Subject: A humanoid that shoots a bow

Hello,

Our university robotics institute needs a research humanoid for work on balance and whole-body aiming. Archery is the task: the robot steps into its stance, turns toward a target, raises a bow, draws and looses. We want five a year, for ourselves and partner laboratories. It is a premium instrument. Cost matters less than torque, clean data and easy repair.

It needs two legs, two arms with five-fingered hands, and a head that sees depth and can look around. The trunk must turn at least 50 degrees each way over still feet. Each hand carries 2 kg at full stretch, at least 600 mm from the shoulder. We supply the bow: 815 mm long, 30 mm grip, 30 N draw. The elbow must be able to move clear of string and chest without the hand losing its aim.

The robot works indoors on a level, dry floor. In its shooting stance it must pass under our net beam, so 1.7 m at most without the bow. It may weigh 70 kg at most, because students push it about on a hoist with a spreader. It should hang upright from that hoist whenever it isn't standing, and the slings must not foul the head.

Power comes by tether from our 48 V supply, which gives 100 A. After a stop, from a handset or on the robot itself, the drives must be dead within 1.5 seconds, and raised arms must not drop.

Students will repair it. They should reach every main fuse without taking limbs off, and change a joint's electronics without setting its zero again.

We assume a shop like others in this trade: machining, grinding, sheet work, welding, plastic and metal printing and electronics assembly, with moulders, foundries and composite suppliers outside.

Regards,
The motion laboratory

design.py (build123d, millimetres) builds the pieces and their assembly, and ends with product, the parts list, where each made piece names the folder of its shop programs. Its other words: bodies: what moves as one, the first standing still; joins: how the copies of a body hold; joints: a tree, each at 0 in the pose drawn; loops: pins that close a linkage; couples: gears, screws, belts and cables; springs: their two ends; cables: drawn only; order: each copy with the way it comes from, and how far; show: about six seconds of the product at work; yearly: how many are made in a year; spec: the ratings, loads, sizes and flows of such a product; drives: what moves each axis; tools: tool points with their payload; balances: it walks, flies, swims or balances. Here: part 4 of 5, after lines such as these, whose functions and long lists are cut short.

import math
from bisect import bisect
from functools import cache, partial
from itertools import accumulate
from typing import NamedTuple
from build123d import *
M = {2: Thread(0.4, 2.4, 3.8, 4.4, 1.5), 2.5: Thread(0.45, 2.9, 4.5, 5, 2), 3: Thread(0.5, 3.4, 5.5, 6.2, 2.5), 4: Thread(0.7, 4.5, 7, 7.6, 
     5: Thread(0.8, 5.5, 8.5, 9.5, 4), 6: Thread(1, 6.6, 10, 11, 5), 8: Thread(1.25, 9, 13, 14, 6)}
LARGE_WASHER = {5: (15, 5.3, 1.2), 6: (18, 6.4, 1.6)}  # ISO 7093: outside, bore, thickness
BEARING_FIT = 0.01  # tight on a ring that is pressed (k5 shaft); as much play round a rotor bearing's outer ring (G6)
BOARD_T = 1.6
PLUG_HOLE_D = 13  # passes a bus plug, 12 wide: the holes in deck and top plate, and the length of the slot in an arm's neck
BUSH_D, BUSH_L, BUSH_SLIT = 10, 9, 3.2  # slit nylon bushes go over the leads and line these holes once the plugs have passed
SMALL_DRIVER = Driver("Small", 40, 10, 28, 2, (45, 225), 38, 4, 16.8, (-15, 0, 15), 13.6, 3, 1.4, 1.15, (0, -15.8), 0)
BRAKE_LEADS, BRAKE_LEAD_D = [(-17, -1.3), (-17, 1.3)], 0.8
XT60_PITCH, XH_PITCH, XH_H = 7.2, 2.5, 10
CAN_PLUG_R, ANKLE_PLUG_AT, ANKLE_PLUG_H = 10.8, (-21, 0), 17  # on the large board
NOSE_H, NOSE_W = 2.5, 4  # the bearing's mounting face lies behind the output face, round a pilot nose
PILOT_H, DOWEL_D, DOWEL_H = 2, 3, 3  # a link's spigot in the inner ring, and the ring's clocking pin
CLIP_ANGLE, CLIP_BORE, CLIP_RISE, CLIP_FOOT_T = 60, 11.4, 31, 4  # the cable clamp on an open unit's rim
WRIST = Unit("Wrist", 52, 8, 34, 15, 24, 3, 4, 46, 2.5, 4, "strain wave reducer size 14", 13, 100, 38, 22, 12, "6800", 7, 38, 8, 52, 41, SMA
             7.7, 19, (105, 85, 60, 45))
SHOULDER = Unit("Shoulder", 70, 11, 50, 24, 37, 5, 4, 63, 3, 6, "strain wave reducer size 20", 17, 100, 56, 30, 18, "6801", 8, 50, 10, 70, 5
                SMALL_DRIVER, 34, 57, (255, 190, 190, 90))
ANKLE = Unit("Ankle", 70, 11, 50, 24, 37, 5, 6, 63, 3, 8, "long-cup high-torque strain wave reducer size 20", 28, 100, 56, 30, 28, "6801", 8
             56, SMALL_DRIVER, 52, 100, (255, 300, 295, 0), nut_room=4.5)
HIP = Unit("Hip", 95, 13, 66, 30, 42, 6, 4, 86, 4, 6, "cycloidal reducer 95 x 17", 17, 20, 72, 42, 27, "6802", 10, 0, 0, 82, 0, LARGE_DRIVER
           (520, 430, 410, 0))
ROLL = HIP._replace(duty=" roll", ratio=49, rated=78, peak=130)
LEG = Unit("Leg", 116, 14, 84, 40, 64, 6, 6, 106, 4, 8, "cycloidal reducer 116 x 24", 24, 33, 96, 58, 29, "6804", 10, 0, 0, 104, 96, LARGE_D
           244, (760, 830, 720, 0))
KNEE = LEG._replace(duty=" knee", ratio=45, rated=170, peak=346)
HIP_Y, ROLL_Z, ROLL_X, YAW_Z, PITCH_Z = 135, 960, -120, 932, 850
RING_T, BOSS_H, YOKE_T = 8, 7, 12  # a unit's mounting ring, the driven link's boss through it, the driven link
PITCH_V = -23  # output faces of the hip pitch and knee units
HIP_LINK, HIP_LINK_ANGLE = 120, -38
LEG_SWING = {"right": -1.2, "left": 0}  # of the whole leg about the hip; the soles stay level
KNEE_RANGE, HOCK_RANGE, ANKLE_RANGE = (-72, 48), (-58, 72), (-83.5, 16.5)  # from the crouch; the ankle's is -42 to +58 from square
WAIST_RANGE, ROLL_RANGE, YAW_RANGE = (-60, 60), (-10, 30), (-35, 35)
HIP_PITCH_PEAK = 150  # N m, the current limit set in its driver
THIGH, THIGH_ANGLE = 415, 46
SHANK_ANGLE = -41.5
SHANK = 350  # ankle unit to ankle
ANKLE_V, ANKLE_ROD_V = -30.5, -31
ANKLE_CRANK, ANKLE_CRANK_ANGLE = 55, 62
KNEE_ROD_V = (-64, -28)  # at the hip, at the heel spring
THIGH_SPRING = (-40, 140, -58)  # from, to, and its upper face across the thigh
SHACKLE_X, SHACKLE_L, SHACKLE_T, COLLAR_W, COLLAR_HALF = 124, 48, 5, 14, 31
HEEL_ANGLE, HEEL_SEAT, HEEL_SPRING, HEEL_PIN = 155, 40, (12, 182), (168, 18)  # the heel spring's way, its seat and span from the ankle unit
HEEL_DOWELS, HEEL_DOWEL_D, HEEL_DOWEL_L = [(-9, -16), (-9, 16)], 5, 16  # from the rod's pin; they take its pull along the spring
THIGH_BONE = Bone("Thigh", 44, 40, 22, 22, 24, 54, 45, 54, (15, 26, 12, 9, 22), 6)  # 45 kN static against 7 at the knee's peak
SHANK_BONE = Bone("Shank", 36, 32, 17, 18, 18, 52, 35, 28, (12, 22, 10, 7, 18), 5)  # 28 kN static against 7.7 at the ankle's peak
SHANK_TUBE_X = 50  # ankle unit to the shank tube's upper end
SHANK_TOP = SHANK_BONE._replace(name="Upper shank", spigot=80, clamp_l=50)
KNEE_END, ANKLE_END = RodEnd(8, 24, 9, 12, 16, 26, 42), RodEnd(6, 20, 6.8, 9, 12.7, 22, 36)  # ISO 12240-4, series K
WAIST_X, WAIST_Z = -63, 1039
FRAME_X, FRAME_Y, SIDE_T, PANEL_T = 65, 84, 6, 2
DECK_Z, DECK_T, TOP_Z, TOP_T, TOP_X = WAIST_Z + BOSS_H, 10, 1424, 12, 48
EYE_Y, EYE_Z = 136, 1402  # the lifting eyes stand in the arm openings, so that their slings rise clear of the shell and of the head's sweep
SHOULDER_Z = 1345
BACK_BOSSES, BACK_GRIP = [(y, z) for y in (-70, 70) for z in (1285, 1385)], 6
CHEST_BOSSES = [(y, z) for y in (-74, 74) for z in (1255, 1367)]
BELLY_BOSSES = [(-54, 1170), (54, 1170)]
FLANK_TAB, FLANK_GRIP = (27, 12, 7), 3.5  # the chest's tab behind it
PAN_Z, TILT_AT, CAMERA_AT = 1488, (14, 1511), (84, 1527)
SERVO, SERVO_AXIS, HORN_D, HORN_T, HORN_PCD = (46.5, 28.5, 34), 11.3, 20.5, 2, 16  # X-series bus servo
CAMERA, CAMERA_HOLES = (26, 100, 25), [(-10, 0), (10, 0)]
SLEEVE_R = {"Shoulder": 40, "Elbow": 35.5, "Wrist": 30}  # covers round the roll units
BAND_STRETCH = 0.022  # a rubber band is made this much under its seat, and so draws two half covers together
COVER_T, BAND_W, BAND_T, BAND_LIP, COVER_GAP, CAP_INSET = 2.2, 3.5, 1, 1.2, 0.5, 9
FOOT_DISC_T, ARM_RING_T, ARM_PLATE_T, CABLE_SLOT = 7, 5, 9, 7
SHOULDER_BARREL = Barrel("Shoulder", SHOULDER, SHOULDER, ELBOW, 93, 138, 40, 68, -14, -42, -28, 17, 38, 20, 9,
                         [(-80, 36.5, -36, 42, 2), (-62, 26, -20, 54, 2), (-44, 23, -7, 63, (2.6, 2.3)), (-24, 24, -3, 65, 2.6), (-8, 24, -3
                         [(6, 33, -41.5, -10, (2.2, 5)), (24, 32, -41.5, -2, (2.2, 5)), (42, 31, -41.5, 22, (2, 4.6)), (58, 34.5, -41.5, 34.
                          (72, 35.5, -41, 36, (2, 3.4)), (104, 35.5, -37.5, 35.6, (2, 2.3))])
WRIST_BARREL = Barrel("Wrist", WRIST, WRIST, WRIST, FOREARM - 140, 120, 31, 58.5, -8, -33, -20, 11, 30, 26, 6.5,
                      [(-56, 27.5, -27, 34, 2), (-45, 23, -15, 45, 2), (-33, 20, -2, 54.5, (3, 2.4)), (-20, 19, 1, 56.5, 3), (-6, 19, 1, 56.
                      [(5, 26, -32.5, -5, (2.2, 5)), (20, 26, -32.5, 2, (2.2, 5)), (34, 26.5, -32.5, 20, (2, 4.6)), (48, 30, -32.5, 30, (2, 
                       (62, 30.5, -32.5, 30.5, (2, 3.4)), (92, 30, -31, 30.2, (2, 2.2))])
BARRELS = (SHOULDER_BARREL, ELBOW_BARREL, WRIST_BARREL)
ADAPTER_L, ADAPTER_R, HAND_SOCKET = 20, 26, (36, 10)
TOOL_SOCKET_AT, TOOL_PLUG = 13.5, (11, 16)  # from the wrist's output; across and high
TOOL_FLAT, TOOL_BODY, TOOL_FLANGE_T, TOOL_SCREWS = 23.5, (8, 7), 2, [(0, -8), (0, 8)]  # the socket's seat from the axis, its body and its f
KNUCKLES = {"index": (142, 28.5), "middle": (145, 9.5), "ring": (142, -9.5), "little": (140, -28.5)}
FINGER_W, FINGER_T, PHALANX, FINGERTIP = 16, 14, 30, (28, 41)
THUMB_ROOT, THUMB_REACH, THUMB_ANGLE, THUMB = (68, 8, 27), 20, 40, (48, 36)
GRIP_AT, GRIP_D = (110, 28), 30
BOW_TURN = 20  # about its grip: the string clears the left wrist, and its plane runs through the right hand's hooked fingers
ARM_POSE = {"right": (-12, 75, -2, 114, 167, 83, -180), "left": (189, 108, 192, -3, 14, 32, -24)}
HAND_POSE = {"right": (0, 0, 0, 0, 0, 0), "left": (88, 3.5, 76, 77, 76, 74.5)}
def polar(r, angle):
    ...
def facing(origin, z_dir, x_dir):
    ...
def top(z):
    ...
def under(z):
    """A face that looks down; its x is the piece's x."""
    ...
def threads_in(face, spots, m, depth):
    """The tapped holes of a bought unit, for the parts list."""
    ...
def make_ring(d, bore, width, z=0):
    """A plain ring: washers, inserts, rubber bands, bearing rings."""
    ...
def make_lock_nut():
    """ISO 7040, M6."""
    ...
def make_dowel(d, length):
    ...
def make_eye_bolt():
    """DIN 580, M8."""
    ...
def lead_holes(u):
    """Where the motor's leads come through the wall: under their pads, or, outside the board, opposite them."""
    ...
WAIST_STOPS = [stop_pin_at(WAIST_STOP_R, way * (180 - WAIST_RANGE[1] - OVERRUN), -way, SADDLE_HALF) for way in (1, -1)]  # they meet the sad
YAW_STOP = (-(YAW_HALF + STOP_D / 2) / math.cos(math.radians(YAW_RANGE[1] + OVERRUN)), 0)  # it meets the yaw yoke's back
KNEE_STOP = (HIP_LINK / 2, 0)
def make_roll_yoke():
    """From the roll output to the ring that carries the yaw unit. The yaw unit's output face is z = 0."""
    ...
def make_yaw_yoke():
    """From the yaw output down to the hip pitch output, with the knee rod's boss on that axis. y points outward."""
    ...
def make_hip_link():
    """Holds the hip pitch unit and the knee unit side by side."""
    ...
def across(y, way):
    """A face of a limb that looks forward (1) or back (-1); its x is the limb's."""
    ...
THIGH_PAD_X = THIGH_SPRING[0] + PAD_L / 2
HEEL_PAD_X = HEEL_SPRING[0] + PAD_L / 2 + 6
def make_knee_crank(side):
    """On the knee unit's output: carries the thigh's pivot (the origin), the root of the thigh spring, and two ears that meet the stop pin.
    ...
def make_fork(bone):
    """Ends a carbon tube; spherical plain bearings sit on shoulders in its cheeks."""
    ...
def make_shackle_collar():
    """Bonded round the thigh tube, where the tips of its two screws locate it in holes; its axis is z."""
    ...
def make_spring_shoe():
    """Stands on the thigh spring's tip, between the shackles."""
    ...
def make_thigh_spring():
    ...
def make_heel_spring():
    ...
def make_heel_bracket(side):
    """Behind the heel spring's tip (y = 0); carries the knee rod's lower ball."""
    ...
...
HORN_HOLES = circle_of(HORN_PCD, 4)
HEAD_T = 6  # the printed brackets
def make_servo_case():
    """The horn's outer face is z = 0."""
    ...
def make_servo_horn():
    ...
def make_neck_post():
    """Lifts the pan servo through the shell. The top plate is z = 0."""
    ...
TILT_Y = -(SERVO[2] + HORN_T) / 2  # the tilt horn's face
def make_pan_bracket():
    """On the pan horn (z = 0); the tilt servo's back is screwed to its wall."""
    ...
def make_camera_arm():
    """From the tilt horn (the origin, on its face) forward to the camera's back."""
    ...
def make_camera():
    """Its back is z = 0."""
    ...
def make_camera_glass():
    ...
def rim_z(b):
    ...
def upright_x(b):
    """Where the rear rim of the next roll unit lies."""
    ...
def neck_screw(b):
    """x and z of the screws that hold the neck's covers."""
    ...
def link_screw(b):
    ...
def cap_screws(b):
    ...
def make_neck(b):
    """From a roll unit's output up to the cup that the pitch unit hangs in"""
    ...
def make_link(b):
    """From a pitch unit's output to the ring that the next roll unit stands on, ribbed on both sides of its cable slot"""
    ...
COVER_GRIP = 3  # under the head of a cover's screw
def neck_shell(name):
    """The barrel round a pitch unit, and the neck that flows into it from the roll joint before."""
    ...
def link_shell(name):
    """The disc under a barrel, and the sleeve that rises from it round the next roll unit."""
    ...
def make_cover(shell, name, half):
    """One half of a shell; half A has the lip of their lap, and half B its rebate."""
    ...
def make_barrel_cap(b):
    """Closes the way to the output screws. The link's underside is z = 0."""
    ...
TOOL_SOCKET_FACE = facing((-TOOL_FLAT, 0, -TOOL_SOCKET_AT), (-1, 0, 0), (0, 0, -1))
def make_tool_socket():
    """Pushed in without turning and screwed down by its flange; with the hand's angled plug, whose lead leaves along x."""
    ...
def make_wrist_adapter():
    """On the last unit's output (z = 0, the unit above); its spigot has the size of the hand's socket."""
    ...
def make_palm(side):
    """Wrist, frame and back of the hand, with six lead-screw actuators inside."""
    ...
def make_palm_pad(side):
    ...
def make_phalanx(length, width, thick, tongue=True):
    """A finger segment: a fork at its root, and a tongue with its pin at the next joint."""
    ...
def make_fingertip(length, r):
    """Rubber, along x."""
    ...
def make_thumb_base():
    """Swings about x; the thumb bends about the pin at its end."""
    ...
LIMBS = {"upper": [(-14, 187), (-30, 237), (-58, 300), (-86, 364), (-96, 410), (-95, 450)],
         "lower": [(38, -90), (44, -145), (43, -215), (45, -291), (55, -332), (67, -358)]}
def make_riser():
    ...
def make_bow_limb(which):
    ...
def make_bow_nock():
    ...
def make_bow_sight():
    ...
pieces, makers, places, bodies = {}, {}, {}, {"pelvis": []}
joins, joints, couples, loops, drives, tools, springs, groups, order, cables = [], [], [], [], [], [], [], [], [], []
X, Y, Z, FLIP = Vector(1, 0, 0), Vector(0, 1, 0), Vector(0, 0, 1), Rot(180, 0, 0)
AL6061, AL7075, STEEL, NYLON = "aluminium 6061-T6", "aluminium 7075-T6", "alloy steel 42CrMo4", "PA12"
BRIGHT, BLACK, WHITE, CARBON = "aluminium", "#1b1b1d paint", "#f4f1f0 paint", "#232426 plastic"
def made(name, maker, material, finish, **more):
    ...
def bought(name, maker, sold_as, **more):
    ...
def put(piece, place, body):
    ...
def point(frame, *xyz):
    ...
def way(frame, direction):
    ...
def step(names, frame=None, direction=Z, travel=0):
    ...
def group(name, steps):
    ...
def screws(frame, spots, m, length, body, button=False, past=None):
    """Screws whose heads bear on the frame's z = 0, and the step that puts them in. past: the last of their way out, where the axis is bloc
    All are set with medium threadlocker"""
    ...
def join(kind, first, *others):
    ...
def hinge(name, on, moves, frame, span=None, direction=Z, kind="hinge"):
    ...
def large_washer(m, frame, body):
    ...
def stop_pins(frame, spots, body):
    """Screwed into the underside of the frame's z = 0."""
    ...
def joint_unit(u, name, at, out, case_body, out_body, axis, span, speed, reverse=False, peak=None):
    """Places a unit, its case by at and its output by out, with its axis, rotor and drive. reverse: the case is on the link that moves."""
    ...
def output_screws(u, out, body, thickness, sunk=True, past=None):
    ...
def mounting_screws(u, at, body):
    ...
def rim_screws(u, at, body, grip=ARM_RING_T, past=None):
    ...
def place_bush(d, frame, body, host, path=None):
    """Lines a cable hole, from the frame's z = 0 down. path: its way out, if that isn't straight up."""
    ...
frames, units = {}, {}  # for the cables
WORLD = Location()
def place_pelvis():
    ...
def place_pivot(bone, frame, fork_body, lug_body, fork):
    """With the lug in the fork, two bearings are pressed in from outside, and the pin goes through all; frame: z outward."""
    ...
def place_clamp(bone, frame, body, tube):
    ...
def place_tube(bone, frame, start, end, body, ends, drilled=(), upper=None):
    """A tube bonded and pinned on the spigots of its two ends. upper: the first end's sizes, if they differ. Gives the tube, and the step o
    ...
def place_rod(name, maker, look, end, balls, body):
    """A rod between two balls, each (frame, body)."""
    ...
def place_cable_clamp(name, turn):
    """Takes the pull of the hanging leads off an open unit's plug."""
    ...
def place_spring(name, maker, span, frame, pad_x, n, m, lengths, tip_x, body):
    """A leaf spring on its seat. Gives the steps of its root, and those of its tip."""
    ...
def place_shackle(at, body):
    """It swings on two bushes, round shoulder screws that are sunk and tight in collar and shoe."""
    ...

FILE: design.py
def place_leg(side, plate):
    s, hand = (1 if side == "right" else -1), side.capitalize()
    y0, sideways = -s * HIP_Y, Z * s  # in the limbs' frames, sideways is outward
    roll_b, yaw_b, link_b, thigh_b, shank_b, foot_b, crank_b = (f"{side} {b}"
            for b in ("roll yoke", "yaw yoke", "hip link", "thigh", "shank", "foot", "ankle crank"))

    def limb(at, angle):
        swing = Pos(0, 0, PITCH_Z) * Rot(0, -LEG_SWING[side], 0) * Pos(0, 0, -PITCH_Z)
        return swing * facing((at[0], y0, at[1]), -Y, (math.sin(math.radians(angle)), 0, -math.cos(math.radians(angle)))).location

    def outward(frame, x=0, y=0, v=0):
        return frame * Pos(x, y, s * v) * (FLIP if s < 0 else WORLD)

    # Hip roll and yaw.
    yoke = Pos(0, y0, YAW_Z)
    at, out = plate * Pos(s * HIP_Y, 0, RING_T - NOSE_H), yoke * facing((ROLL_X, 0, ROLL_Z - YAW_Z), -X, -Z).location
    order.extend([step(joint_unit(ROLL, f"{side} hip roll", at, out, "pelvis", roll_b, Z * s, ROLL_RANGE, 240), at, Z, 20), mounting_screws(HIP, at, "pelvis"),
                  step(put(made("Roll yoke", make_roll_yoke, AL7075, BRIGHT), yoke, roll_b), out, -Z, 20),
                  output_screws(HIP, out, roll_b, BOSS_H + YOKE_T, sunk=False), stop_pins(yoke * Pos(0, 0, NOSE_H - RING_T), [YAW_STOP], roll_b)])
    yaw = yoke * Rot(0, 0, 90 + 90 * s)
    order.extend([step(joint_unit(HIP, f"{side} hip yaw", yoke, yaw, roll_b, yaw_b, Z, YAW_RANGE, 240), yoke, Z, 40), mounting_screws(HIP, yoke, roll_b),
                  step(put(made("Yaw yoke", make_yaw_yoke, AL7075, BRIGHT), yaw, yaw_b), yaw, -Z, 20),
                  output_screws(HIP, yaw, yaw_b, BOSS_H + YOKE_T, past=-100 * s * Y)])

    # Hip pitch and knee, side by side on the hip link. Positive swings the leg forward, and folds the knee.
    link, thigh = limb(HIP_AT, HIP_LINK_ANGLE), limb(PIVOT_AT, THIGH_ANGLE)
    hip_at, knee_at = outward(link, v=PITCH_V), outward(link, HIP_LINK, v=PITCH_V)
    hip_out, knee_out = yaw * facing((0, PITCH_V, PITCH_Z - YAW_Z), Y, X).location, outward(limb(KNEE_AT, THIGH_ANGLE), v=PITCH_V)
    pair = [step(put(made("Hip link", make_hip_link, AL7075, BRIGHT), hip_at * Pos(0, 0, NOSE_H - RING_T), link_b)),
            stop_pins(hip_at * Pos(0, 0, NOSE_H - RING_T), [KNEE_STOP], link_b),
            step(joint_unit(LEG, f"{side} hip pitch", hip_at, hip_out, link_b, yaw_b, sideways, (-44, 86), 240, reverse=True, peak=HIP_PITCH_PEAK), hip_at, Z,
                 20), mounting_screws(LEG, hip_at, link_b),
            step(joint_unit(KNEE, f"{side} knee", knee_at, knee_out, link_b, thigh_b, sideways, KNEE_RANGE, 210), knee_at, Z, 20),
            mounting_screws(LEG, knee_at, link_b)]
    crank = put(made(f"{hand} knee crank", partial(make_knee_crank, side), AL7075, BRIGHT), thigh, thigh_b)
    order.extend([step(group(link_b, pair), hip_at, Z, 30), output_screws(LEG, hip_out, yaw_b, BOSS_H + YOKE_T, past=200 * X), step(crank, knee_out, -Z, 70),
                  output_screws(LEG, knee_out, thigh_b, BOSS_H + YOKE_T, past=-200 * X)])

    # Thigh: a carbon tube on its pivot, held by the shackles to the leaf spring under it.
    # At the knee's peak the shackles pull 3.8 kN: 190 MPa in the spring, whose tip gives 2.5, or 1.2 degrees about this pivot; the heel spring gives less.
    # The controller works that out from the motor's current, and lets the knee give at touch-down.
    bone, shank, hock = THIGH_BONE, limb(CRANK_AT, SHANK_ANGLE), limb(HOCK_AT, THIGH_ANGLE + 180)
    forks = [put(made("Thigh fork", partial(make_fork, bone), AL7075, BRIGHT), frame, thigh_b) for frame in (thigh, hock)]
    tube, pins = place_tube(bone, thigh, bone.shoulder, THIGH - bone.shoulder, thigh_b, forks, [(SHACKLE_X - bone.shoulder, 6.1)])
    collar = put(made("Shackle collar", make_shackle_collar, AL7075, BRIGHT), thigh * facing((SHACKLE_X - COLLAR_W / 2, 0, 0), X, Z).location, thigh_b)
    head = put(made(f"{hand} shank head", partial(make_shank_head, side), AL7075, BRIGHT), shank, shank_b)
    join("glue", tube, collar)
    upper_pin, hock_pin = place_pivot(bone, outward(thigh), thigh_b, thigh_b, forks[0]), place_pivot(bone, outward(hock), thigh_b, shank_b, forks[1])
    steps = [step(tube), step(collar, thigh, -X, 100), step(forks[0], thigh, -X, 50), step(forks[1], hock, -X, 50), pins]
    for frame in (thigh, hock):
        steps += place_clamp(bone, frame * Pos(bone.shoulder + 1, 0, 0), thigh_b, tube)
    root, tip = place_spring("Thigh spring", make_thigh_spring, THIGH_SPRING, thigh * across(THIGH_SPRING[2], -1).location, THIGH_PAD_X, 2, 6, (35, 30),
                             SHACKLE_X, thigh_b)
    shoe = put(made("Spring shoe", make_spring_shoe, AL7075, BLACK), thigh * Pos(SHACKLE_X, THIGH_SPRING[2], 0), thigh_b)
    order.extend([step(group(thigh_b, steps), thigh, X, 60), *upper_pin, *root, step(shoe, thigh, X, 30), *tip])
    for face in (top(COLLAR_HALF), under(-COLLAR_HALF)):
        order.extend(place_shackle(thigh * Pos(SHACKLE_X, 0, 0) * Rot(0, 0, -90) * face.location, thigh_b))
    hinge(f"{side} hock", thigh_b, shank_b, hock, HOCK_RANGE)

    # Shank with the ankle unit and the heel spring.
    bone, ankle, heel = SHANK_BONE, limb(ANKLE_AT, SHANK_ANGLE + 180), limb(CRANK_AT, HEEL_ANGLE)
    at, out = outward(shank, v=ANKLE_V), outward(limb(CRANK_AT, ANKLE_CRANK_ANGLE - LEG_SWING[side]), v=ANKLE_V)
    fork = put(made("Shank fork", partial(make_fork, bone), AL7075, BRIGHT), ankle, shank_b)
    tube, pins = place_tube(bone, shank, SHANK_TUBE_X, SHANK - bone.shoulder, shank_b, [head, fork], upper=SHANK_TOP)
    foot_frame, span = limb(ANKLE_AT, 90 - LEG_SWING[side]), [end + LEG_SWING[side] for end in ANKLE_RANGE]
    foot = put(made("Foot", make_foot, AL7075, BRIGHT), foot_frame, foot_b)
    sole = put(made("Sole", make_sole, "rubber NR", "#5a4030 rubber"), Pos(foot_frame.position - Z * ANKLE_AT[1]), foot_b)
    join("glue", foot, sole)
    ankle_pin = place_pivot(bone, outward(ankle), shank_b, foot_b, fork)
    root, tip = place_spring("Heel spring", make_heel_spring, HEEL_SPRING, heel * across(-HEEL_SEAT, -1).location, HEEL_PAD_X, 3, 5, (30, 35), HEEL_PIN[0],
                             shank_b)
    bracket = put(made(f"{hand} heel bracket", partial(make_heel_bracket, side), AL7075, BRIGHT), heel * Pos(HEEL_PIN[0], -HEEL_SEAT, 0), shank_b)
    dowel = bought("Heel dowel", partial(make_dowel, HEEL_DOWEL_D + BEARING_FIT, HEEL_DOWEL_L), f"ISO2338 {HEEL_DOWEL_D}x{HEEL_DOWEL_L}")
    dowels = [put(dowel, heel * across(-HEEL_SEAT, -1).location * Pos(HEEL_PIN[0] + x, y, -HEEL_DOWEL_L / 2), shank_b) for x, y in HEEL_DOWELS]
    join("press", bracket, *dowels)
    bracket = group(f"{side} heel bracket", [step(bracket), step(dowels, heel, -Y, 10)])
    steps = [step(head), step(tube, shank, X, 40), step(fork, shank, X, 40), pins,
             *place_clamp(SHANK_TOP, shank * Pos(SHANK_TUBE_X + 1, 0, 0), shank_b, tube),
             *(place_clamp(bone, ankle * Pos(bone.shoulder + 1, 0, 0), shank_b, tube) if side == "right" else []),
             step(joint_unit(ANKLE, f"{side} ankle", at, out, shank_b, crank_b, sideways, span, 225), at, Z, 70), mounting_screws(ANKLE, at, shank_b),
             step(put(made("Ankle crank", make_ankle_crank, AL7075, BRIGHT), out, crank_b), out, -Z, 15),
             output_screws(ANKLE, out, crank_b, BOSS_H + ANKLE_CRANK_T),
             *root, step(bracket, heel, Y, 15), *tip, step(group(foot_b, [step(foot), step(sole, WORLD, -Z, 10)]), shank, X, 50), *ankle_pin]
    hinge(f"{side} foot", shank_b, foot_b, ankle, span)

    # The ankle rod makes a parallelogram of crank and foot; the knee rod ties the heel spring to the hip.
    upper, lower = out * Pos(ANKLE_CRANK, 0, ANKLE_ROD_V - ANKLE_V), outward(foot_frame, *FOOT_PIN, ANKLE_ROD_V)
    rod_b, half = f"{side} ankle rod", ANKLE_END.ball_w / 2
    far = outward(foot_frame, *FOOT_PIN, bone.lug_w / 2)
    steps += [step(put(made("Foot spacer", make_foot_spacer, STEEL, "steel"), lower * Pos(0, 0, half + FOOT_SPACER_L) * FLIP, foot_b), lower, -Z, 20),
              step(place_rod("Ankle rod", make_ankle_rod, ("stainless steel 304", "steel"), ANKLE_END, [(upper, crank_b), (lower, foot_b)], rod_b), shank, Y,
                   40), screws(upper * Pos(0, 0, half), [(0, 0)], 6, 18, crank_b, button=True),
              screws(lower * FLIP * Pos(0, 0, half), [(0, 0)], 6, 55, foot_b), large_washer(6, far, foot_b) | {"travel": 12},
              step(put(bought("Lock nut M6", make_lock_nut, "ISO7040 M6"), far * Pos(0, 0, LARGE_WASHER[6][2]), foot_b), far, Z, 12)]
    hinge(rod_b, crank_b, rod_b, upper, (-100, 100))
    loops.append({"between": [rod_b, foot_b], "at": point(lower, 0, 0, 0), "axis": way(lower, Z)})
    order.extend([step(group(shank_b, steps), thigh, X, 60), *hock_pin])
    upper, lower, rod_b = outward(link, v=KNEE_ROD_V[0]), outward(limb(HEEL_BALL_AT, 0), v=KNEE_ROD_V[1]), f"{side} knee rod"
    order.append(step(place_rod("Knee rod", make_knee_rod, (AL7075, BRIGHT), KNEE_END, [(upper, yaw_b), (lower, shank_b)], rod_b), upper, -Z, 30))
    order.extend(screws(ball * FLIP * Pos(0, 0, KNEE_END.ball_w / 2), [(0, 0)], 8, 25, body) for ball, body in ((upper, yaw_b), (lower, shank_b)))
    hinge(rod_b, yaw_b, rod_b, upper, (-120, 170), sideways)
    loops.append({"between": [rod_b, shank_b], "at": point(lower, 0, 0, 0), "axis": way(lower, Z)})
    order.extend(place_cable_clamp(f"{side} knee", s) + place_cable_clamp(f"{side} ankle", -s))


# ---------------------------------------------------------------- torso and head

TORSO_AT = Pos(WAIST_X, 0, 0)

def insert(frame, spots, host):
    names = [put(bought("Insert M3x6", partial(make_ring, 4, 3, 6, -6), "INSERT M3x6"), frame * Pos(*spot), "torso") for spot in spots]
    join("press", host, *names)  # knurled, and melted into the nylon with a hot tip
    return step(names, frame, Z, 10)


def place_box(name, sold_as, grams, size, spots, m, frame, fins=0, finish="#2a2b2e paint"):
    return put(bought(name, partial(make_case, size, spots, m, fins), sold_as, material=AL6061, finish=finish, grams=grams,
                      threads=threads_in(under(0), [(x, -y) for x, y in spots], m, 2.5 * m)), frame, "torso")


def place_panel_part(name, maker, sold_as, grams, finish, d, frame, grip, pitch=1, length=16):
    """A socket, button or gland, and the nut behind it."""
    thread = lambda male, z0, z1: [{"male": male, "d": d, "pitch": pitch, "from": [0, 0, z0], "to": [0, 0, z1]}]
    part = put(bought(name, maker, sold_as, material="brass C360", finish=finish, grams=grams, threads=thread(True, 0, -length)), frame, "torso")
    nut = put(bought(f"Panel nut M{d}x{pitch}", partial(make_ring, d + 5, d, 3), f"panel nut M{d}x{pitch}", material="brass C360", finish="steel", grams=4,
                     threads=thread(False, 0, 3)), frame * Pos(0, 0, -grip - 3), "torso")
    return [step(part, frame, Z, 30), step(nut, frame, -Z, 20)]


def place_head():
    """Gives the group of top plate and head."""
    plate, pan = TORSO_AT * Pos(0, 0, TOP_Z), TORSO_AT * Pos(0, 0, PAN_Z)
    tilt = TORSO_AT * facing((TILT_AT[0], TILT_Y, TILT_AT[1]), -Y, X).location
    lens = TORSO_AT * facing((CAMERA_AT[0] - CAMERA[0] / 2, 0, CAMERA_AT[1]), X, Y).location
    back = -HORN_T - SERVO[2]
    sold_as = "bus servo actuator, 12 V, 4.1 N m"
    case = bought("Servo", make_servo_case, sold_as, material="PBT-GF30", finish="black plastic", grams=76,
                  threads=threads_in(under(back), [(x, -y) for x, y in SERVO_HOLES], 2.5, 6))
    horn = bought("Servo horn", make_servo_horn, sold_as, material=AL6061, finish=BRIGHT, grams=6, threads=threads_in(top(0), HORN_HOLES, 2, 5))
    servos = []
    for name, frame, on, moves, span in (("head pan", pan, "torso", "neck", (-90, 90)), ("head tilt", tilt, "neck", "head", (-30, 30))):
        servos.append([put(case, frame, on), put(horn, frame, moves)])
        hinge(name, on, moves, frame, span)
        drives.append({"joint": name, "by": servos[-1], "rated": 0.8, "peak": 4.1, "speed": 270, "brake": False})
    servo_screws = lambda frame, body: screws(frame * Pos(0, 0, back - HEAD_T) * FLIP, [(x, -y) for x, y in SERVO_HOLES], 2.5, 10, body)
    post = put(made("Neck post", make_neck_post, NYLON, "black plastic"), plate * Pos(0, 0, TOP_T), "torso")
    sold_as = "stereo depth camera, USB, 5 V 2 W"
    camera = [put(bought("Camera", make_camera, sold_as, material=AL6061, finish=WHITE, grams=68, threads=threads_in(under(0), CAMERA_HOLES, 3, 6)), lens,
                  "head"),
              put(bought("Camera glass", make_camera_glass, sold_as, material="glass", finish="black plastic", grams=4), lens, "head")]
    eye = group("camera", [step(put(made("Camera arm", make_camera_arm, NYLON, "#8d8f86 plastic"), TORSO_AT * Pos(TILT_AT[0], TILT_Y, TILT_AT[1]), "head")),
                           step(camera, lens, Z, 10), screws(lens * Pos(0, 0, -HEAD_T) * FLIP, CAMERA_HOLES, 3, 10, "head")])
    neck = group("neck", [step(post), insert(plate * Pos(0, 0, TOP_T) * FLIP, NECK_SCREWS, post), step(servos[0], pan, Z, 35), servo_screws(pan, "torso"),
                          step(put(made("Pan bracket", make_pan_bracket, NYLON, "#8d8f86 plastic"), pan, "neck"), pan, Z, 10),
                          screws(pan * Pos(0, 0, HEAD_T), HORN_HOLES, 2, 10, "neck"),
                          step(servos[1], tilt, Z, 45), servo_screws(tilt, "neck"), step(eye, tilt, Z, 20),
                          screws(tilt * Pos(0, 0, HEAD_T), HORN_HOLES, 2, 10, "head")])
    lid = put(made("Top plate", make_top_plate, AL6061, BLACK), plate, "torso")
    return group("head", [step(lid), place_bush(PLUG_HOLE_D, plate * Pos(*HEAD_LEADS_AT, (TOP_T + BUSH_L) / 2), "torso", lid), step(neck, plate, Z, 10),
                          screws(plate * FLIP, NECK_SCREWS, 3, 18, "torso")])


def side_frame(side):
    s = 1 if side == "right" else -1
    return TORSO_AT * facing((0, -s * FRAME_Y, 0), -Y * s, X * s).location


def shoulder_frame(side):
    """At the shoulder's centre: x outward, z up."""
    s = 1 if side == "right" else -1
    return TORSO_AT * facing((0, -s * (FRAME_Y + ARM_RING_T + SHOULDER.length + SHOULDER_BARREL.neck_l), SHOULDER_Z), Z, -Y * s).location


def roll_face(frame, x):
    return frame * facing((x, 0, 0), -X, Z).location


def place_fuse_door(inner, outer):
    """Four screws from outside. With the back shell off it comes out on its leads, and all fuses and plugs lie open."""
    door = put(made("Fuse door", partial(make_panel, "Fuse door"), "aluminium 5052-H32", BLACK), outer * Pos(0, 0, -PANEL_T), "torso")
    posts = [put(bought("Standoff M3x10", partial(make_ring, 4.2, 3, POWER_LIFT + PANEL_T), "STANDOFF M3x10"), inner * Pos(x, POWER_Z + y, -PANEL_T), "torso")
             for x, y in POWER_HOLES]
    earth = put(bought("Clinch nut M3", make_clinch_nut, "CLINCH M3"), inner * Pos(-EARTH_X, TETHER_Z), "torso")
    join("press", door, earth, *posts)
    board = frames["power"] = inner * Pos(0, POWER_Z, POWER_LIFT)
    frames["tether"] = outer * Pos(0, TETHER_Z)
    steps = [step(door), step(posts, outer, Z, 15), step(earth, inner, Z, 5), screws(frames["tether"], [(EARTH_X, 0)], 3, 6, "torso"),
             step(put(made("Power board", make_power_board, "FR4", "#1f7a3a plastic"), board, "torso"), board, Z, 10),
             screws(board * Pos(0, 0, BOARD_T), POWER_HOLES, 3, 6, "torso")]
    for name, key, side in (("Tether socket", "plus", 1), ("Tether return socket", "minus", -1)):
        steps += place_panel_part(name, make_tether_socket, f"single-pole connector M20, keyed {key}, 120 A, with its plug", 45, "black plastic", TETHER_D,
                                  frames["tether"] * Pos(side * TETHER_PITCH / 2, 0), PANEL_T)
    order.extend([step(group("fuse door", steps), outer, Z, 60), screws(outer, panel_screws("Fuse door"), 3, 8, "torso", button=True)])


def place_torso():
    deck, floor = Pos(WAIST_X, 0, WAIST_Z), TORSO_AT * Pos(0, 0, DECK_Z + DECK_T)
    base = put(made("Waist deck", make_waist_deck, AL6061, BLACK), deck, "torso")
    order.extend([step(group("deck", [step(base), stop_pins(deck * Pos(0, 0, BOSS_H), WAIST_STOPS, "torso")]), deck, Z, 20),
                  output_screws(HIP, deck * FLIP, "torso", BOSS_H + DECK_T), place_bush(PLUG_HOLE_D, floor * Pos(0, 0, 1), "torso", base)])
    for name, sold_as, grams, size, spots, m, where in (("Contactor", "DC contactor 48 V 100 A with mirror contact, coil 12 V", 130, CONTACTOR,
                                                         CONTACTOR_HOLES, 4, CONTACTOR_AT),
                                                        ("Inertial sensor", "inertial sensor, 5 V, RS-422", 15, IMU, IMU_HOLES, 3, [IMU_AT])):
        piece = bought(name, partial(make_footed_case, size, spots, m), sold_as, grams=grams,
                       **({"material": "PBT-GF30 V0", "finish": "white plastic"} if name == "Contactor" else {"material": AL6061, "finish": BLACK}))
        for at in (floor * Pos(*spot) for spot in where):
            order.extend([step(put(piece, at, "torso"), at, Z, 20), screws(at * Pos(0, 0, 3), spots, m, 10, "torso")])
    for side, name, sold_as, fins in (("right", "Safety relay", "two-channel safety relay, 12 V, with timed contacts and a radio stop and reset handset", 0),
                                      ("left", "Converter 12 V", "DC converter 48 V to 12 V, 150 W, input 18 to 75 V, 100 V surge", 6)):
        plate, base = side_frame(side), shoulder_frame(side)
        at, out = (roll_face(frame, -SHOULDER_BARREL.neck_l) for frame in (base, base * Rot(ARM_POSE[side][0], 0, 0)))
        box = plate * Pos(0, CONVERTER_Z, 0) * Rot(0, 180, 0)
        steps = [step(put(made("Side plate", make_side_plate, AL6061, BLACK), plate, "torso")),
                 step(joint_unit(SHOULDER, f"{side} shoulder pitch", at, out, "torso", f"{side} shoulder", -Z, arm_range(side, 0), 180), at, -Z, 10),
                 rim_screws(SHOULDER, at, "torso"),
                 step(place_box(name, sold_as, 190, (CONVERTER[0], CONVERTER[2], CONVERTER[1]),
                                [(-x, z) for x, z in CONVERTER_HOLES], 4, box, fins, BRIGHT), box, Z, 10),
                 screws(plate * Pos(0, CONVERTER_Z, SIDE_T), CONVERTER_HOLES, 4, 12, "torso", button=True),
                 *place_panel_part("Cable gland", make_gland, "cable gland M16x1.5, long thread, four-hole insert", 22, "steel", GLAND_D,
                                   plate * Pos(0, GLAND_Z, 0) * FLIP, SIDE_T, 1.5, 12)]
        order.extend([step(group(f"{side} side", steps), plate, Z, 80),
                      screws(plate * Pos(0, DECK_Z + DECK_T / 2, SIDE_T), [(x, 0) for x in DECK_SCREWS], 5, 16, "torso", button=True)])
        if side == "right":
            bar = put(made("Lifting bar", make_lifting_bar, AL7075, BLACK), TORSO_AT * FRONT.location * Pos(0, EYE_Z), "torso")
            order.append(step(bar, WORLD, Y, 80))
        order.append(screws(plate * Pos(0, 0, SIDE_T), [BAR_SCREW], 5, 16, "torso", button=True))
    order.append(step(place_head(), WORLD, Z, 20))
    order.extend(screws(side_frame(side) * Pos(0, TOP_Z + TOP_T / 2 - 1, SIDE_T), [(x, 0) for x in TOP_SCREWS], 5, 16, "torso", button=True)
                 for side in ("right", "left"))
    bolt = bought("Lifting eye", make_eye_bolt, "eye bolt DIN 580 M8, 140 kg", material="steel C45", finish="blackened steel", grams=50,
                  threads=[{"male": True, "d": 8, "pitch": M[8].pitch, "from": [0, 0, 0], "to": [0, 0, -13]}])
    order.append(step([put(bolt, TORSO_AT * Pos(0, y, EYE_Z) * Rot(0, 0, 90), "torso") for y in (-EYE_Y, EYE_Y)], WORLD, Z, 20))

    faces = {}
    for which, s, computer in (("front", 1, "Vision"), ("back", -1, "Motion")):
        frame = TORSO_AT * facing((s * FRAME_X, 0, 0), X * s, Y * s).location
        inner, outer = faces[which] = frame * Rot(0, 180, 0), frame * Pos(0, 0, PANEL_T)
        name = f"{which.capitalize()} panel"
        panel = put(made(name, partial(make_panel, name), "aluminium 5052-H32", BLACK), frame, "torso")
        box = inner * Pos(0, COMPUTER_Z, 0)
        steps = [step(panel), step(place_box(f"{computer} computer", f"fanless {computer.lower()} computer, 12 V 25 W", 520,
                                             (COMPUTER[1], COMPUTER[2], COMPUTER[0]), COMPUTER_HOLES, 3, box, 10), box, Z, 10),
                 screws(outer * Pos(0, COMPUTER_Z, 0), COMPUTER_HOLES, 3, 8, "torso", button=True)]
        if which == "back":
            nuts = [put(bought("Clinch nut M3", make_clinch_nut, "CLINCH M3"), inner * Pos(*spot), "torso") for spot in BACK_BOSSES]
            join("press", panel, *nuts)
            steps.append(step(nuts, inner, Z, 5))
        else:
            box = inner * Pos(0, CHOPPER_Z, 0)
            steps += [step(place_box("Brake chopper", "brake chopper 54 V with its 1.2 ohm resistor, 100 W, 2.4 kW for 1 s", 260, CHOPPER, CHOPPER_HOLES, 3,
                                     box, 8), box, Z, 10), screws(outer * Pos(0, CHOPPER_Z, 0), CHOPPER_HOLES, 3, 8, "torso", button=True)]
        order.extend([step(group(f"{which} panel", steps), frame, Z, 60), screws(outer, panel_screws(name), 3, 8, "torso", button=True)])

    # The front shells' screws are reached through the back panel and the door's opening; the back shell goes on last.
    inner, outer = faces["front"]
    for name, maker, spots in (("Chest shell", make_chest_shell, CHEST_BOSSES), ("Belly plate", make_belly_plate, BELLY_BOSSES)):
        shell = put(made(name, maker, NYLON, WHITE, inside=BLACK), TORSO_AT, "torso")
        steps = [step(shell), insert(outer * Rot(0, 180, 0), spots, shell)]
        if name == "Belly plate":
            window = put(made("Window", make_window, "acrylic", "#0c0c0c plastic"), TORSO_AT * WINDOW_FACE.offset(-3).location, "torso")
            join("glue", shell, window)
            steps.append(step(window, WORLD, X, 10))
        else:
            steps += [insert(TORSO_AT * face.offset(-FLANK_GRIP).location, [(0, 0)], shell) for face in flank_faces()]
        order.extend([step(group(name.lower(), steps), WORLD, X, 150), screws(inner, spots, 3, 8, "torso", past=-200 * X)])
    place_fuse_door(*faces["back"])
    frames["button"] = TORSO_AT * BUTTON_FACE.location
    steps = [step(put(made("Back shell", make_back_shell, NYLON, WHITE, inside=BLACK), TORSO_AT, "torso")),
             *place_panel_part("Stop button", make_button, "latching push button 16 mm, two NC contacts, 12 V 3 A", 20, "#2f7fe0 plastic", BUTTON_D,
                               frames["button"], BUTTON_GRIP)]
    order.extend([step(group("back shell", steps), WORLD, -X, 150), screws(faces["back"][1] * Pos(0, 0, BACK_GRIP), BACK_BOSSES, 3, 10, "torso"),
                  *(screws(TORSO_AT * face.location, [(0, 0)], 3, 10, "torso", button=True) for face in flank_faces())])


# ---------------------------------------------------------------- arms, hands and bow

ARM_AXES = ("shoulder pitch", "shoulder roll", "arm twist", "elbow", "forearm twist", "wrist pitch", "wrist roll")
ARM_LINKS = ("shoulder", "upper arm", "elbow link", "forearm", "wrist", "hand link", "hand")
ARM_LIMITS, ARM_SPEEDS = (178, 115, 178, 135, 178, 105, 178), (180, 180, 180, 180, 225, 225, 225)  # each way from straight
ARM_MIDDLES = {"right": (0, 0, 0, 0, 180, 0, -180), "left": (180, 0, 180, 0, 0, 0, 0)}


def arm_range(side, k):
    return tuple(ARM_MIDDLES[side][k] + end * ARM_LIMITS[k] - ARM_POSE[side][k] for end in (-1, 1))


def band(r, frame, body, kind="Sleeve"):
    d = round(2 * (r - BAND_T) * (1 - BAND_STRETCH), 1)
    name = put(bought(f"{kind} band {2 * r:g}", partial(make_ring, 2 * r, d, BAND_W),
                      f"flat rubber ring {2 * r:g} x {d:g} x {BAND_W}", material="rubber EPDM", finish="black rubber", grams=1), frame, body)
    return {"put": [name], "in_place": "opened"}  # stretched over the covers


def place_covers(name, shell, b, frame, body, at, half):
    steps = []
    for label, s in (("A", 1), ("B", -1)):
        cover = put(made(f"{b.name} {name} cover {label}", partial(make_cover, shell, b.name, label), NYLON, WHITE), frame, body)
        steps += [step(cover, frame, Y * s, 45),
                  screws(frame * facing((at[0], s * (half + COVER_GRIP), at[1]), Y * s, X).location, [(0, 0)], 2.5, 8, body, button=True,
                         past=way(frame, 120 * Z))]
    return steps


def place_adapter(out, body):
    """On the bench: the socket's own lead goes, crimped contacts first, through adapter and cable tube, and gets its housing behind the board."""
    adapter, face = put(made("Wrist adapter", make_wrist_adapter, AL6061, BRIGHT), out, body), out * TOOL_SOCKET_FACE.location
    socket = bought("Tool socket", make_tool_socket, "flanged circular socket 8 mm, four poles, 60 V 5 A, with 130 of lead and its angled plug",
                    material="brass C360", finish="brass", grams=12)
    steps = [step(adapter), step(put(socket, face, body), face, Z, 10), screws(face * Pos(0, 0, TOOL_FLANGE_T), TOOL_SCREWS, 2, 6, body)]
    return [step(group(f"{body} adapter", steps), out, -Z, 10), output_screws(WRIST, out, body, FOOT_DISC_T, sunk=False)]


def place_arm(side):
    pose, axes, links = ARM_POSE[side], [f"{side} {a}" for a in ARM_AXES], [f"{side} {a}" for a in ARM_LINKS]
    neck = shoulder_frame(side) * Rot(pose[0], 0, 0)
    for i, b in enumerate(BARRELS):
        k, neck_b, link_b = 2 * i + 1, links[2 * i], links[2 * i + 1]
        link = neck * Rot(0, 0, pose[k])
        beyond = link * Rot(pose[k + 1], 0, 0)
        at, out, foot = neck * Pos(0, 0, b.face), link * Pos(0, 0, b.face), roll_face(neck, -b.neck_l)
        frames[neck_b], frames[link_b] = neck, link
        beam = put(made(f"{b.name} neck", partial(make_neck, b), AL7075, BRIGHT), neck, neck_b)
        order.extend([step(beam, neck, X, 15), output_screws(b.before, foot, neck_b, FOOT_DISC_T, sunk=False),
                      place_bush(BUSH_D, foot * Pos(0, 0, PILOT_H), neck_b, beam, [-16 * Z, -40 * X]),
                      step(joint_unit(b.unit, axes[k], at, out, neck_b, link_b, Z, arm_range(side, k), ARM_SPEEDS[k]), at, -Z, 20),
                      rim_screws(b.unit, at, neck_b),
                      *place_covers("neck", neck_shell, b, neck, neck_b, neck_screw(b), b.beam_w / 2),
                      band(b.r, neck * Pos(0, 0, b.split), neck_b, "Barrel"),
                      band(SLEEVE_R[b.before.name], neck * Plane.YZ.offset(COVER_GAP + BAND_LIP - b.neck_l).location, neck_b)])
        roll_at, roll_out = roll_face(link, b.link_l), roll_face(beyond, b.link_l)
        roll = joint_unit(b.after, axes[k + 1], roll_at, roll_out, link_b, links[k + 1], -Z, arm_range(side, k + 1), ARM_SPEEDS[k + 1])
        if b is WRIST_BARREL:
            roll = group(f"{side} wrist end", [step(roll), *place_adapter(roll_out, links[6])])
        steps = [step(put(made(f"{b.name} link", partial(make_link, b), AL7075, BRIGHT), link, link_b)),
                 step(roll, link, X, 15), rim_screws(b.after, roll_at, link_b, b.upright_t, way(link, 80 * Z)),
                 *place_covers("link", link_shell, b, link, link_b, link_screw(b), b.plate_w / 2),
                 band(SLEEVE_R[b.after.name], link * Plane.YZ.offset(b.link_l - COVER_GAP - 2 * BAND_W - 0.5).location, link_b)]
        cap = out * Pos(0, 0, -ARM_PLATE_T)
        order.extend([step(group(link_b, steps), link, -Z, 90), output_screws(b.unit, out, link_b, ARM_PLATE_T),
                      step(put(made(f"{b.name} barrel cap", partial(make_barrel_cap, b), NYLON, BLACK), cap, link_b), cap, -Z, 15),
                      screws(cap * Pos(0, 0, -COVER_GRIP) * FLIP, cap_screws(b), 2.5, 8, link_b, button=True)])
        neck = beyond * Pos(b.link_l + (BARRELS[i + 1].neck_l if i < 2 else 0), 0, 0)
    order.append(band(SLEEVE_R["Wrist"], neck * Plane.YZ.offset(COVER_GAP + BAND_LIP).location, links[6]))
    place_hand(side, neck * Pos(ADAPTER_L, 0, 0))


def place_hand(side, hand):
    s, body, pose, names = (1 if side == "right" else -1), f"{side} hand", HAND_POSE[side], []
    frames[body] = hand
    sold_as = "five-finger hand with six lead screw actuators, 12 to 64 V, 48 W, CAN"
    white, dark, rubber = {"material": AL6061, "finish": WHITE}, {"material": AL6061, "finish": BLACK}, {"material": "silicone", "finish": "black rubber"}

    def part(name, maker, grams, look, frame, on):
        names.append(put(bought(name, maker, sold_as, grams=grams, **look), frame, on))
        return names[-1]

    def driven(name, on, frame, span, direction, by, torque, speed):
        hinge(name, on, name, frame, span, direction)
        drives.append({"joint": name, "by": by, "rated": torque, "peak": 1.5 * torque, "speed": speed, "brake": True})

    def linked(name, root, frame, span, direction, between):
        hinge(name, root, name, frame, span, direction)
        couples.append({"follows": name, "drive": root, "ratio": 1, "between": between, "unit": True})

    palm = part(f"{side.capitalize()} palm", partial(make_palm, side), 375, white, hand, body)
    part(f"{side.capitalize()} palm pad", partial(make_palm_pad, side), 35, rubber, hand, body)
    for (finger, (x, z)), bend in zip(KNUCKLES.items(), pose[2:]):
        name, first = f"{side} {finger}", hand * Pos(x, 0, z) * Rot(0, 0, s * bend)
        second, span = first * Pos(PHALANX, 0, 0) * Rot(0, 0, s * bend), (-bend, 85 - bend)
        root = part("Finger root", partial(make_phalanx, PHALANX, FINGER_W, FINGER_T), 11, white, first, name)
        end = part("Finger end", partial(make_phalanx, FINGERTIP[0], FINGER_W - 1, FINGER_T - 1, False), 8, white, second, f"{name} end")
        part("Fingertip", partial(make_fingertip, FINGERTIP[1] - FINGERTIP[0], 5), 2, rubber, second * Pos(FINGERTIP[0], 0, 0), f"{name} end")
        driven(name, body, first, span, Z * s, [palm, root], 0.7, 260)
        linked(f"{name} end", name, second, span, Z * s, [end, root])
    swing = hand * Pos(THUMB_ROOT[0], s * THUMB_ROOT[1], THUMB_ROOT[2]) * Rot(-s * pose[0], 0, 0)
    first = swing * facing((0, 0, THUMB_REACH), Y, (math.cos(math.radians(THUMB_ANGLE)), 0, math.sin(math.radians(THUMB_ANGLE)))).location * Rot(0, 0, pose[1])
    second, name, span = first * Pos(THUMB[0], 0, 0) * Rot(0, 0, pose[1]), f"{side} thumb", (-pose[1], 35 - pose[1])
    base = part("Thumb base", make_thumb_base, 14, dark, swing, f"{name} swing")
    root = part("Thumb root", partial(make_phalanx, THUMB[0], 22, 19), 20, dark, first, name)
    end = part("Thumb end", partial(make_phalanx, THUMB[1] - 14, 19, 17, False), 10, white, second, f"{name} end")
    part("Thumb tip", partial(make_fingertip, 14, 6.5), 2, rubber, second * Pos(THUMB[1] - 14, 0, 0), f"{name} end")
    driven(f"{name} swing", body, swing, (-pose[0], 90 - pose[0]), -X * s, [palm, base], 1, 107)
    driven(name, f"{name} swing", first, span, Z, [base, root], 1.2, 70)
    linked(f"{name} end", name, second, span, Z, [end, root])
    order.append(step(names, hand, X, 20))
    order.extend(screws(hand * facing((HAND_SOCKET[1] / 2, k * 21, 0), Y * k, X).location, [(0, 0)], 3, 8, body, button=True) for k in (1, -1))
    tools.append({"on": palm, "at": point(hand, GRIP_AT[0], s * GRIP_AT[1], 0), "payload_kg": 2})


def place_bow():
    grip, sold_as = frames["left hand"] * Pos(GRIP_AT[0], -GRIP_AT[1], 0) * Rot(0, 0, BOW_TURN), "toy bow, 815 long, 30 N draw"
    frames["bow"] = grip
    parts = [("Bow riser", make_riser, 120, "#1226c8 plastic"), ("Upper bow limb", partial(make_bow_limb, "upper"), 35, "#efe9cf plastic"),
             ("Lower bow limb", partial(make_bow_limb, "lower"), 35, "#efe9cf plastic"), ("Bow sight", make_bow_sight, 15, "#a9a6a8 plastic")]
    names = [put(bought(name, maker, sold_as, material="ABS", finish=finish, grams=grams, prop=True), grip, "left hand")
             for name, maker, grams, finish in parts]
    nock = bought("Bow nock", make_bow_nock, sold_as, material="ABS", finish="black plastic", grams=1, prop=True)
    names += [put(nock, grip * Pos(LIMBS[which][-1][0], 0, LIMBS[which][-1][1]) * turn, "left hand") for which, turn in (("upper", WORLD), ("lower", FLIP))]
    fingers = {name: way(grip, 45 * X) for finger in KNUCKLES for body in (f"left {finger}", f"left {finger} end") for name in bodies[body]}
    thumb = {name: way(grip, -45 * X) for body in ("left thumb", "left thumb end") for name in bodies[body]}
    order.append(step(names, grip, -Y, 120) | {"aside": fingers | thumb})


pelvis_plate = place_pelvis()
place_leg("right", pelvis_plate)
place_leg("left", pelvis_plate)
place_torso()
place_arm("left")
place_arm("right")
place_bow()
CLEAR_FIRST = {"left elbow": {"left shoulder roll": -90}, "right wrist pitch": {"right elbow": -100}}  # the arm moves away from the chest first
for joint in joints:
    joint.update({"after": CLEAR_FIRST[joint["name"]]} if joint["name"] in CLEAR_FIRST else {})


# ---------------------------------------------------------------- cables

RED, DARK, GREY, ORANGE, GREEN, YELLOW, BLUE, PINK, BEIGE = (f"{c} rubber"
        for c in ("#c4303a", "#19191b", "#a9a7a2", "#e2763a", "#5f9a3c", "#dcc25a", "#3d4a8c", "#d8738a", "#cdbb94"))
PHASE_COLOURS = (ORANGE, PINK, BEIGE)
ARM_BUS_D, ARM_BEND, ARM_BUS_LANE = 3, 10, 0.8  # two cores of 0.5 mm2 and a CAN pair; it lies this far off the middle of the cable tubes
MAIN_D, WIRE_D, PAIR_D = 6.5, 4, 1.8  # silicone wire of 10, 4 and 0.35 mm2


def on(body, frame, *corners):
    return [(body, (frame * Pos(*c)).position) for c in corners]


def cable(d, finish, corners, bend=300):
    """Along corners (body, place), each rounded to bend, or as widely as the straights allow."""
    spots = [place for _, place in corners]
    ways = [(b - a).normalized() for a, b in zip(spots, spots[1:])]
    half_turn = [0, *(math.tan(math.radians(u.get_angle(v)) / 2) for u, v in zip(ways, ways[1:])), 0]
    room = [(b - a).length / max(p + q, 1e-6) for a, b, p, q in zip(spots, spots[1:], half_turn, half_turn[1:])]
    stations = [(corners[0][0], spots[0], ways[0])]
    for k in range(1, len(spots) - 1):
        reach = min(max(bend * half_turn[k], 2), min(room[k - 1], room[k]) * half_turn[k])
        stations += [(corners[k][0], spots[k] - ways[k - 1] * reach, ways[k - 1]), (corners[k][0], spots[k] + ways[k] * reach, ways[k])]
    stations.append((corners[-1][0], spots[-1], ways[-1]))
    stations = [stations[0]] + [here
                                for here, ahead in zip(stations[1:], stations[2:])
                                if min((here[1] - other).length for other in (ahead[1], spots[0])) > 1] + [stations[-1]]
    cables.append({"d": d, "finish": finish,
                   "through": [[body, [round(v, 2) for v in place], [round(v, 4) for v in heading]] for body, place, heading in stations]})


def plug(name, side, *outward, x=0):
    """A driver's bus plug (1: in, -1: out), and corners (x, toward the middle, up) from it."""
    u, at, body = units[name]
    return on(body, at, *[(x + dx, side * (u.driver.plug_r - dy), u.board_z + BOARD_T + u.driver.plug_h + dz) for dx, dy, dz in ((0, 0, 0), *outward)])


def power_plug(name, reach=22, x=0):
    u, v = POWER_PLUGS[name]
    z = BOARD_T + (TERMINAL_H if v == TERMINAL_ROW else 6)
    return on("torso", frames["power"], (u + x, v, z), (u + x, v, z + reach))


def leg_plug(name, side, pole, d):
    """One pole (-1, 1) of a large driver's supply or CAN plug, and the corner above it."""
    u, at, body = units[name]
    pitch, r, high = (XT60_PITCH, u.driver.plug_r, u.driver.plug_h) if d == WIRE_D else (XH_PITCH, CAN_PLUG_R, XH_H)
    return on(body, at, *[(pole * pitch / 2, side * r, u.board_z + BOARD_T + z) for z in (high, u.driver.plug_h + 5 * WIRE_D)])


def inside(*corners):
    return on("torso", TORSO_AT, *corners)


def wire_unit(u, at, body):
    """Phases and brake leads, up to the board. On the open leg units the phases loop across it."""
    z, driver = u.board_z + BOARD_T, u.driver
    for k, (hole, angle) in enumerate(zip(lead_holes(u), driver.phases)):
        pad, high = polar(driver.phase_r, angle), z + 24 + 4 * k
        over = [(*hole, u.board_z)] if u.lead_r == driver.phase_r else [(*hole, z), (1.3 * hole[0], 1.5 * hole[1], high), (1.6 * pad[0], -1.5 * pad[1], high),
                (*pad, z)]
        cable(driver.lead_d, PHASE_COLOURS[k], on(body, at, (*hole, u.stator_z + u.stator_w), *over))
    for pad in BRAKE_LEADS if u.brake_w else ():
        cable(BRAKE_LEAD_D, BLUE, on(body, at, (*pad, u.encoder_z), (*pad, u.board_z)))


def wire_leg(side):
    """Loose wires from drive to drive: 48 V, its return, CAN high and CAN low, each with its own slack."""
    s = 1 if side == "right" else -1
    roll, yaw, pitch, knee, ankle = (f"{side} {joint}" for joint in ("hip roll", "hip yaw", "hip pitch", "knee", "ankle"))
    out = lambda body, *corners: on(body if body in ("pelvis", "torso") else f"{side} {body}", WORLD, *[(x, -s * y, z) for x, y, z in corners])
    for k, pole, d, colours in ((-1.5, 1, WIRE_D, (RED, RED, ORANGE, RED)), (-0.5, -1, WIRE_D, (DARK, DARK, DARK, DARK)),
                                (0.5, -1, PAIR_D, (PINK, GREY, YELLOW, GREEN)), (1.5, 1, PAIR_D, (BEIGE, BLUE, PINK, YELLOW))):
        into, leaving = (lambda name: leg_plug(name, 1, pole, d)[::-1]), (lambda name: leg_plug(name, -1, -pole, d))
        if d == WIRE_D:
            start, x, z = power_plug(f"{side} leg", 22 - 2 * s * pole, pole * XT60_PITCH / 2), WAIST_X, GLAND_Z - 2.1 * s * pole
        else:
            start, x, z = power_plug(f"{side} leg CAN", 28 - s * pole, pole * XH_PITCH / 2), WAIST_X + 3 * s * pole, GLAND_Z
        turn = 28 + WAIST_X - x
        start += out("torso", (start[1][1].X, turn, z), (x, turn, z))
        cable(d, colours[0], start + out("torso", (x, 140, z)) + out("pelvis", (-100, 205 + 4 * k, 1050 - 6 * k),
                (-165, 235 + 4 * k, 965 - 6 * k), (-262 - 3 * k, 190 + 4 * k, 985 + 5 * k)) + into(roll))
        cable(d, colours[1], leaving(roll) + out("pelvis", (-250, 193 + 4 * k, 932 - 7 * k), (-130, 215 + 4 * k, 925 - 8 * k))
              + out("roll yoke", (-52 - 9 * k, 208, 975), (-30 - 8 * k, 188, 1062 + 4 * k)) + into(yaw))
        cable(d, colours[2], leaving(yaw) + out("roll yoke", (58 + 7 * k, 140, 1062 + 3 * k), (76 + 7 * k, 160, 950))
              + out("hip link", (66 + 7 * k, 246 + 4 * k, 880 - 9 * k)) + into(pitch))
        cable(d, colours[3], leaving(pitch) + out("hip link", (-92 - 8 * k, 242 + 4 * k, 845 + 8 * k), (-140 - 8 * k, 238 + 4 * k, 790 + 5 * k)) + into(knee))
    hang = [(-108, 178, 602), (20, 300, 476), (72, 260, 364)] if side == "right" else [(80, 275, 705), (-25, 240, 560), (42, 185, 372)]
    u, at, body = units[knee]
    for k, d in ((-2.1, 7), (3.6, 4)):  # the ankle's supply and CAN pair hang between two clamps, in braided sleeves that end short of the plugs
        held = lambda name, y, *along: on(units[name][2], frames[f"{name} clamp"], *[(CLIP_RISE, y, z) for z in along])
        upper = on(body, at, (ANKLE_PLUG_AT[0], ANKLE_PLUG_AT[1] - k, u.board_z + BOARD_T + ANKLE_PLUG_H)) + held(knee, k, -30, 44)
        lower = plug(ankle, s, x=k) + held(ankle, -k, -45, 44)
        cable(d, DARK, upper + out("thigh", *[(x + k, y, z + k) for x, y, z in hang]) + lower[::-1])
    loop = plug(ankle, -s, (0, 0, 12), (44, 4, 12), (44, 34, 12), (8, 16, 14), x=1) + plug(ankle, -s, (0, 0, 16), x=-1)[::-1]
    cable(SMALL_DRIVER.lead_d, RED, loop)  # the bus's terminator


def wire_arm(side):
    """The bus goes from board to board through the hollow joints, and ends at the hand's socket."""
    s, axes, links = (1 if side == "right" else -1), [f"{side} {a}" for a in ARM_AXES], [f"{side} {a}" for a in ARM_LINKS]
    hand = partial(on, links[6], frames[links[6]])

    def through(name):
        """Down a unit's cable tube."""
        u, at, case = units[name]
        return on(case, at, (0, ARM_BUS_LANE, u.board_z + BOARD_T + u.driver.plug_h), (0, ARM_BUS_LANE, u.bearing_w))

    def neck(b, body):
        """Beside the beam, and over the ring."""
        root, (x, z), y, high = FOOT_DISC_T - b.neck_l, neck_screw(b), b.beam_w / 2 + 1.8, rim_z(b) + ARM_RING_T + 2.2
        return on(body, frames[body], (root + 3, 0, 0), (root + 11, y, 3), (x - 6, y, z + 7), (-b.unit.d / 2 - 1, y, high))

    def link(b, body):
        """Along the slot, and up behind the next roll unit."""
        x, z = upright_x(b) - 18, b.face - ARM_PLATE_T + 2
        return on(body, frames[body], (0, 0, z), (x, 0, z), (x, 0, 0))

    cable(ARM_BUS_D, DARK, power_plug(f"{side} arm", 30) + inside((-12, -s * 48, 1198), (0, -s * 66, 1240), (0, -s * 66, SHOULDER_Z))
          + plug(axes[0], 1, (0, 12, 1))[::-1], ARM_BEND)
    for k, name in enumerate(axes[:-1]):
        way_on, entry = (link, [(0, 12, 1)]) if k % 2 else (neck, [(0, 11, 2), (-16, 11, 10)])
        cable(ARM_BUS_D, DARK, plug(name, -1) + through(name) + way_on(BARRELS[k // 2], links[k]) + plug(axes[k + 1], 1, *entry)[::-1], ARM_BEND)
    x, z = TOOL_SOCKET_AT - ADAPTER_L, TOOL_PLUG[0] / 2 - TOOL_PLUG[1] - TOOL_FLAT
    cable(ARM_BUS_D, DARK, plug(axes[6], -1) + through(axes[6]) + hand((x + 1, 0, 1.5), (x, 0, TOOL_BODY[1] - TOOL_FLAT)), ARM_BEND)
    cable(ARM_BUS_D, DARK, hand((x + TOOL_PLUG[0], 0, z), (40, -s * 4, z), (56, -s * 4, -31.5)))  # the hand's own lead
    # Its spare length lies on the back of the hand.
    loop = [(-10, ADAPTER_R, 0), (-10, 34, 0), (18, 28, 2), (38, 25, 5), (54, 21.5, 11), (68, 19.5, -2), (54, 21.5, -14), (36, 31, -7), (32, 22.6, -5)]
    cable(PAIR_D, DARK, hand(*[(x, -s * y, z) for x, y, z in loop]))
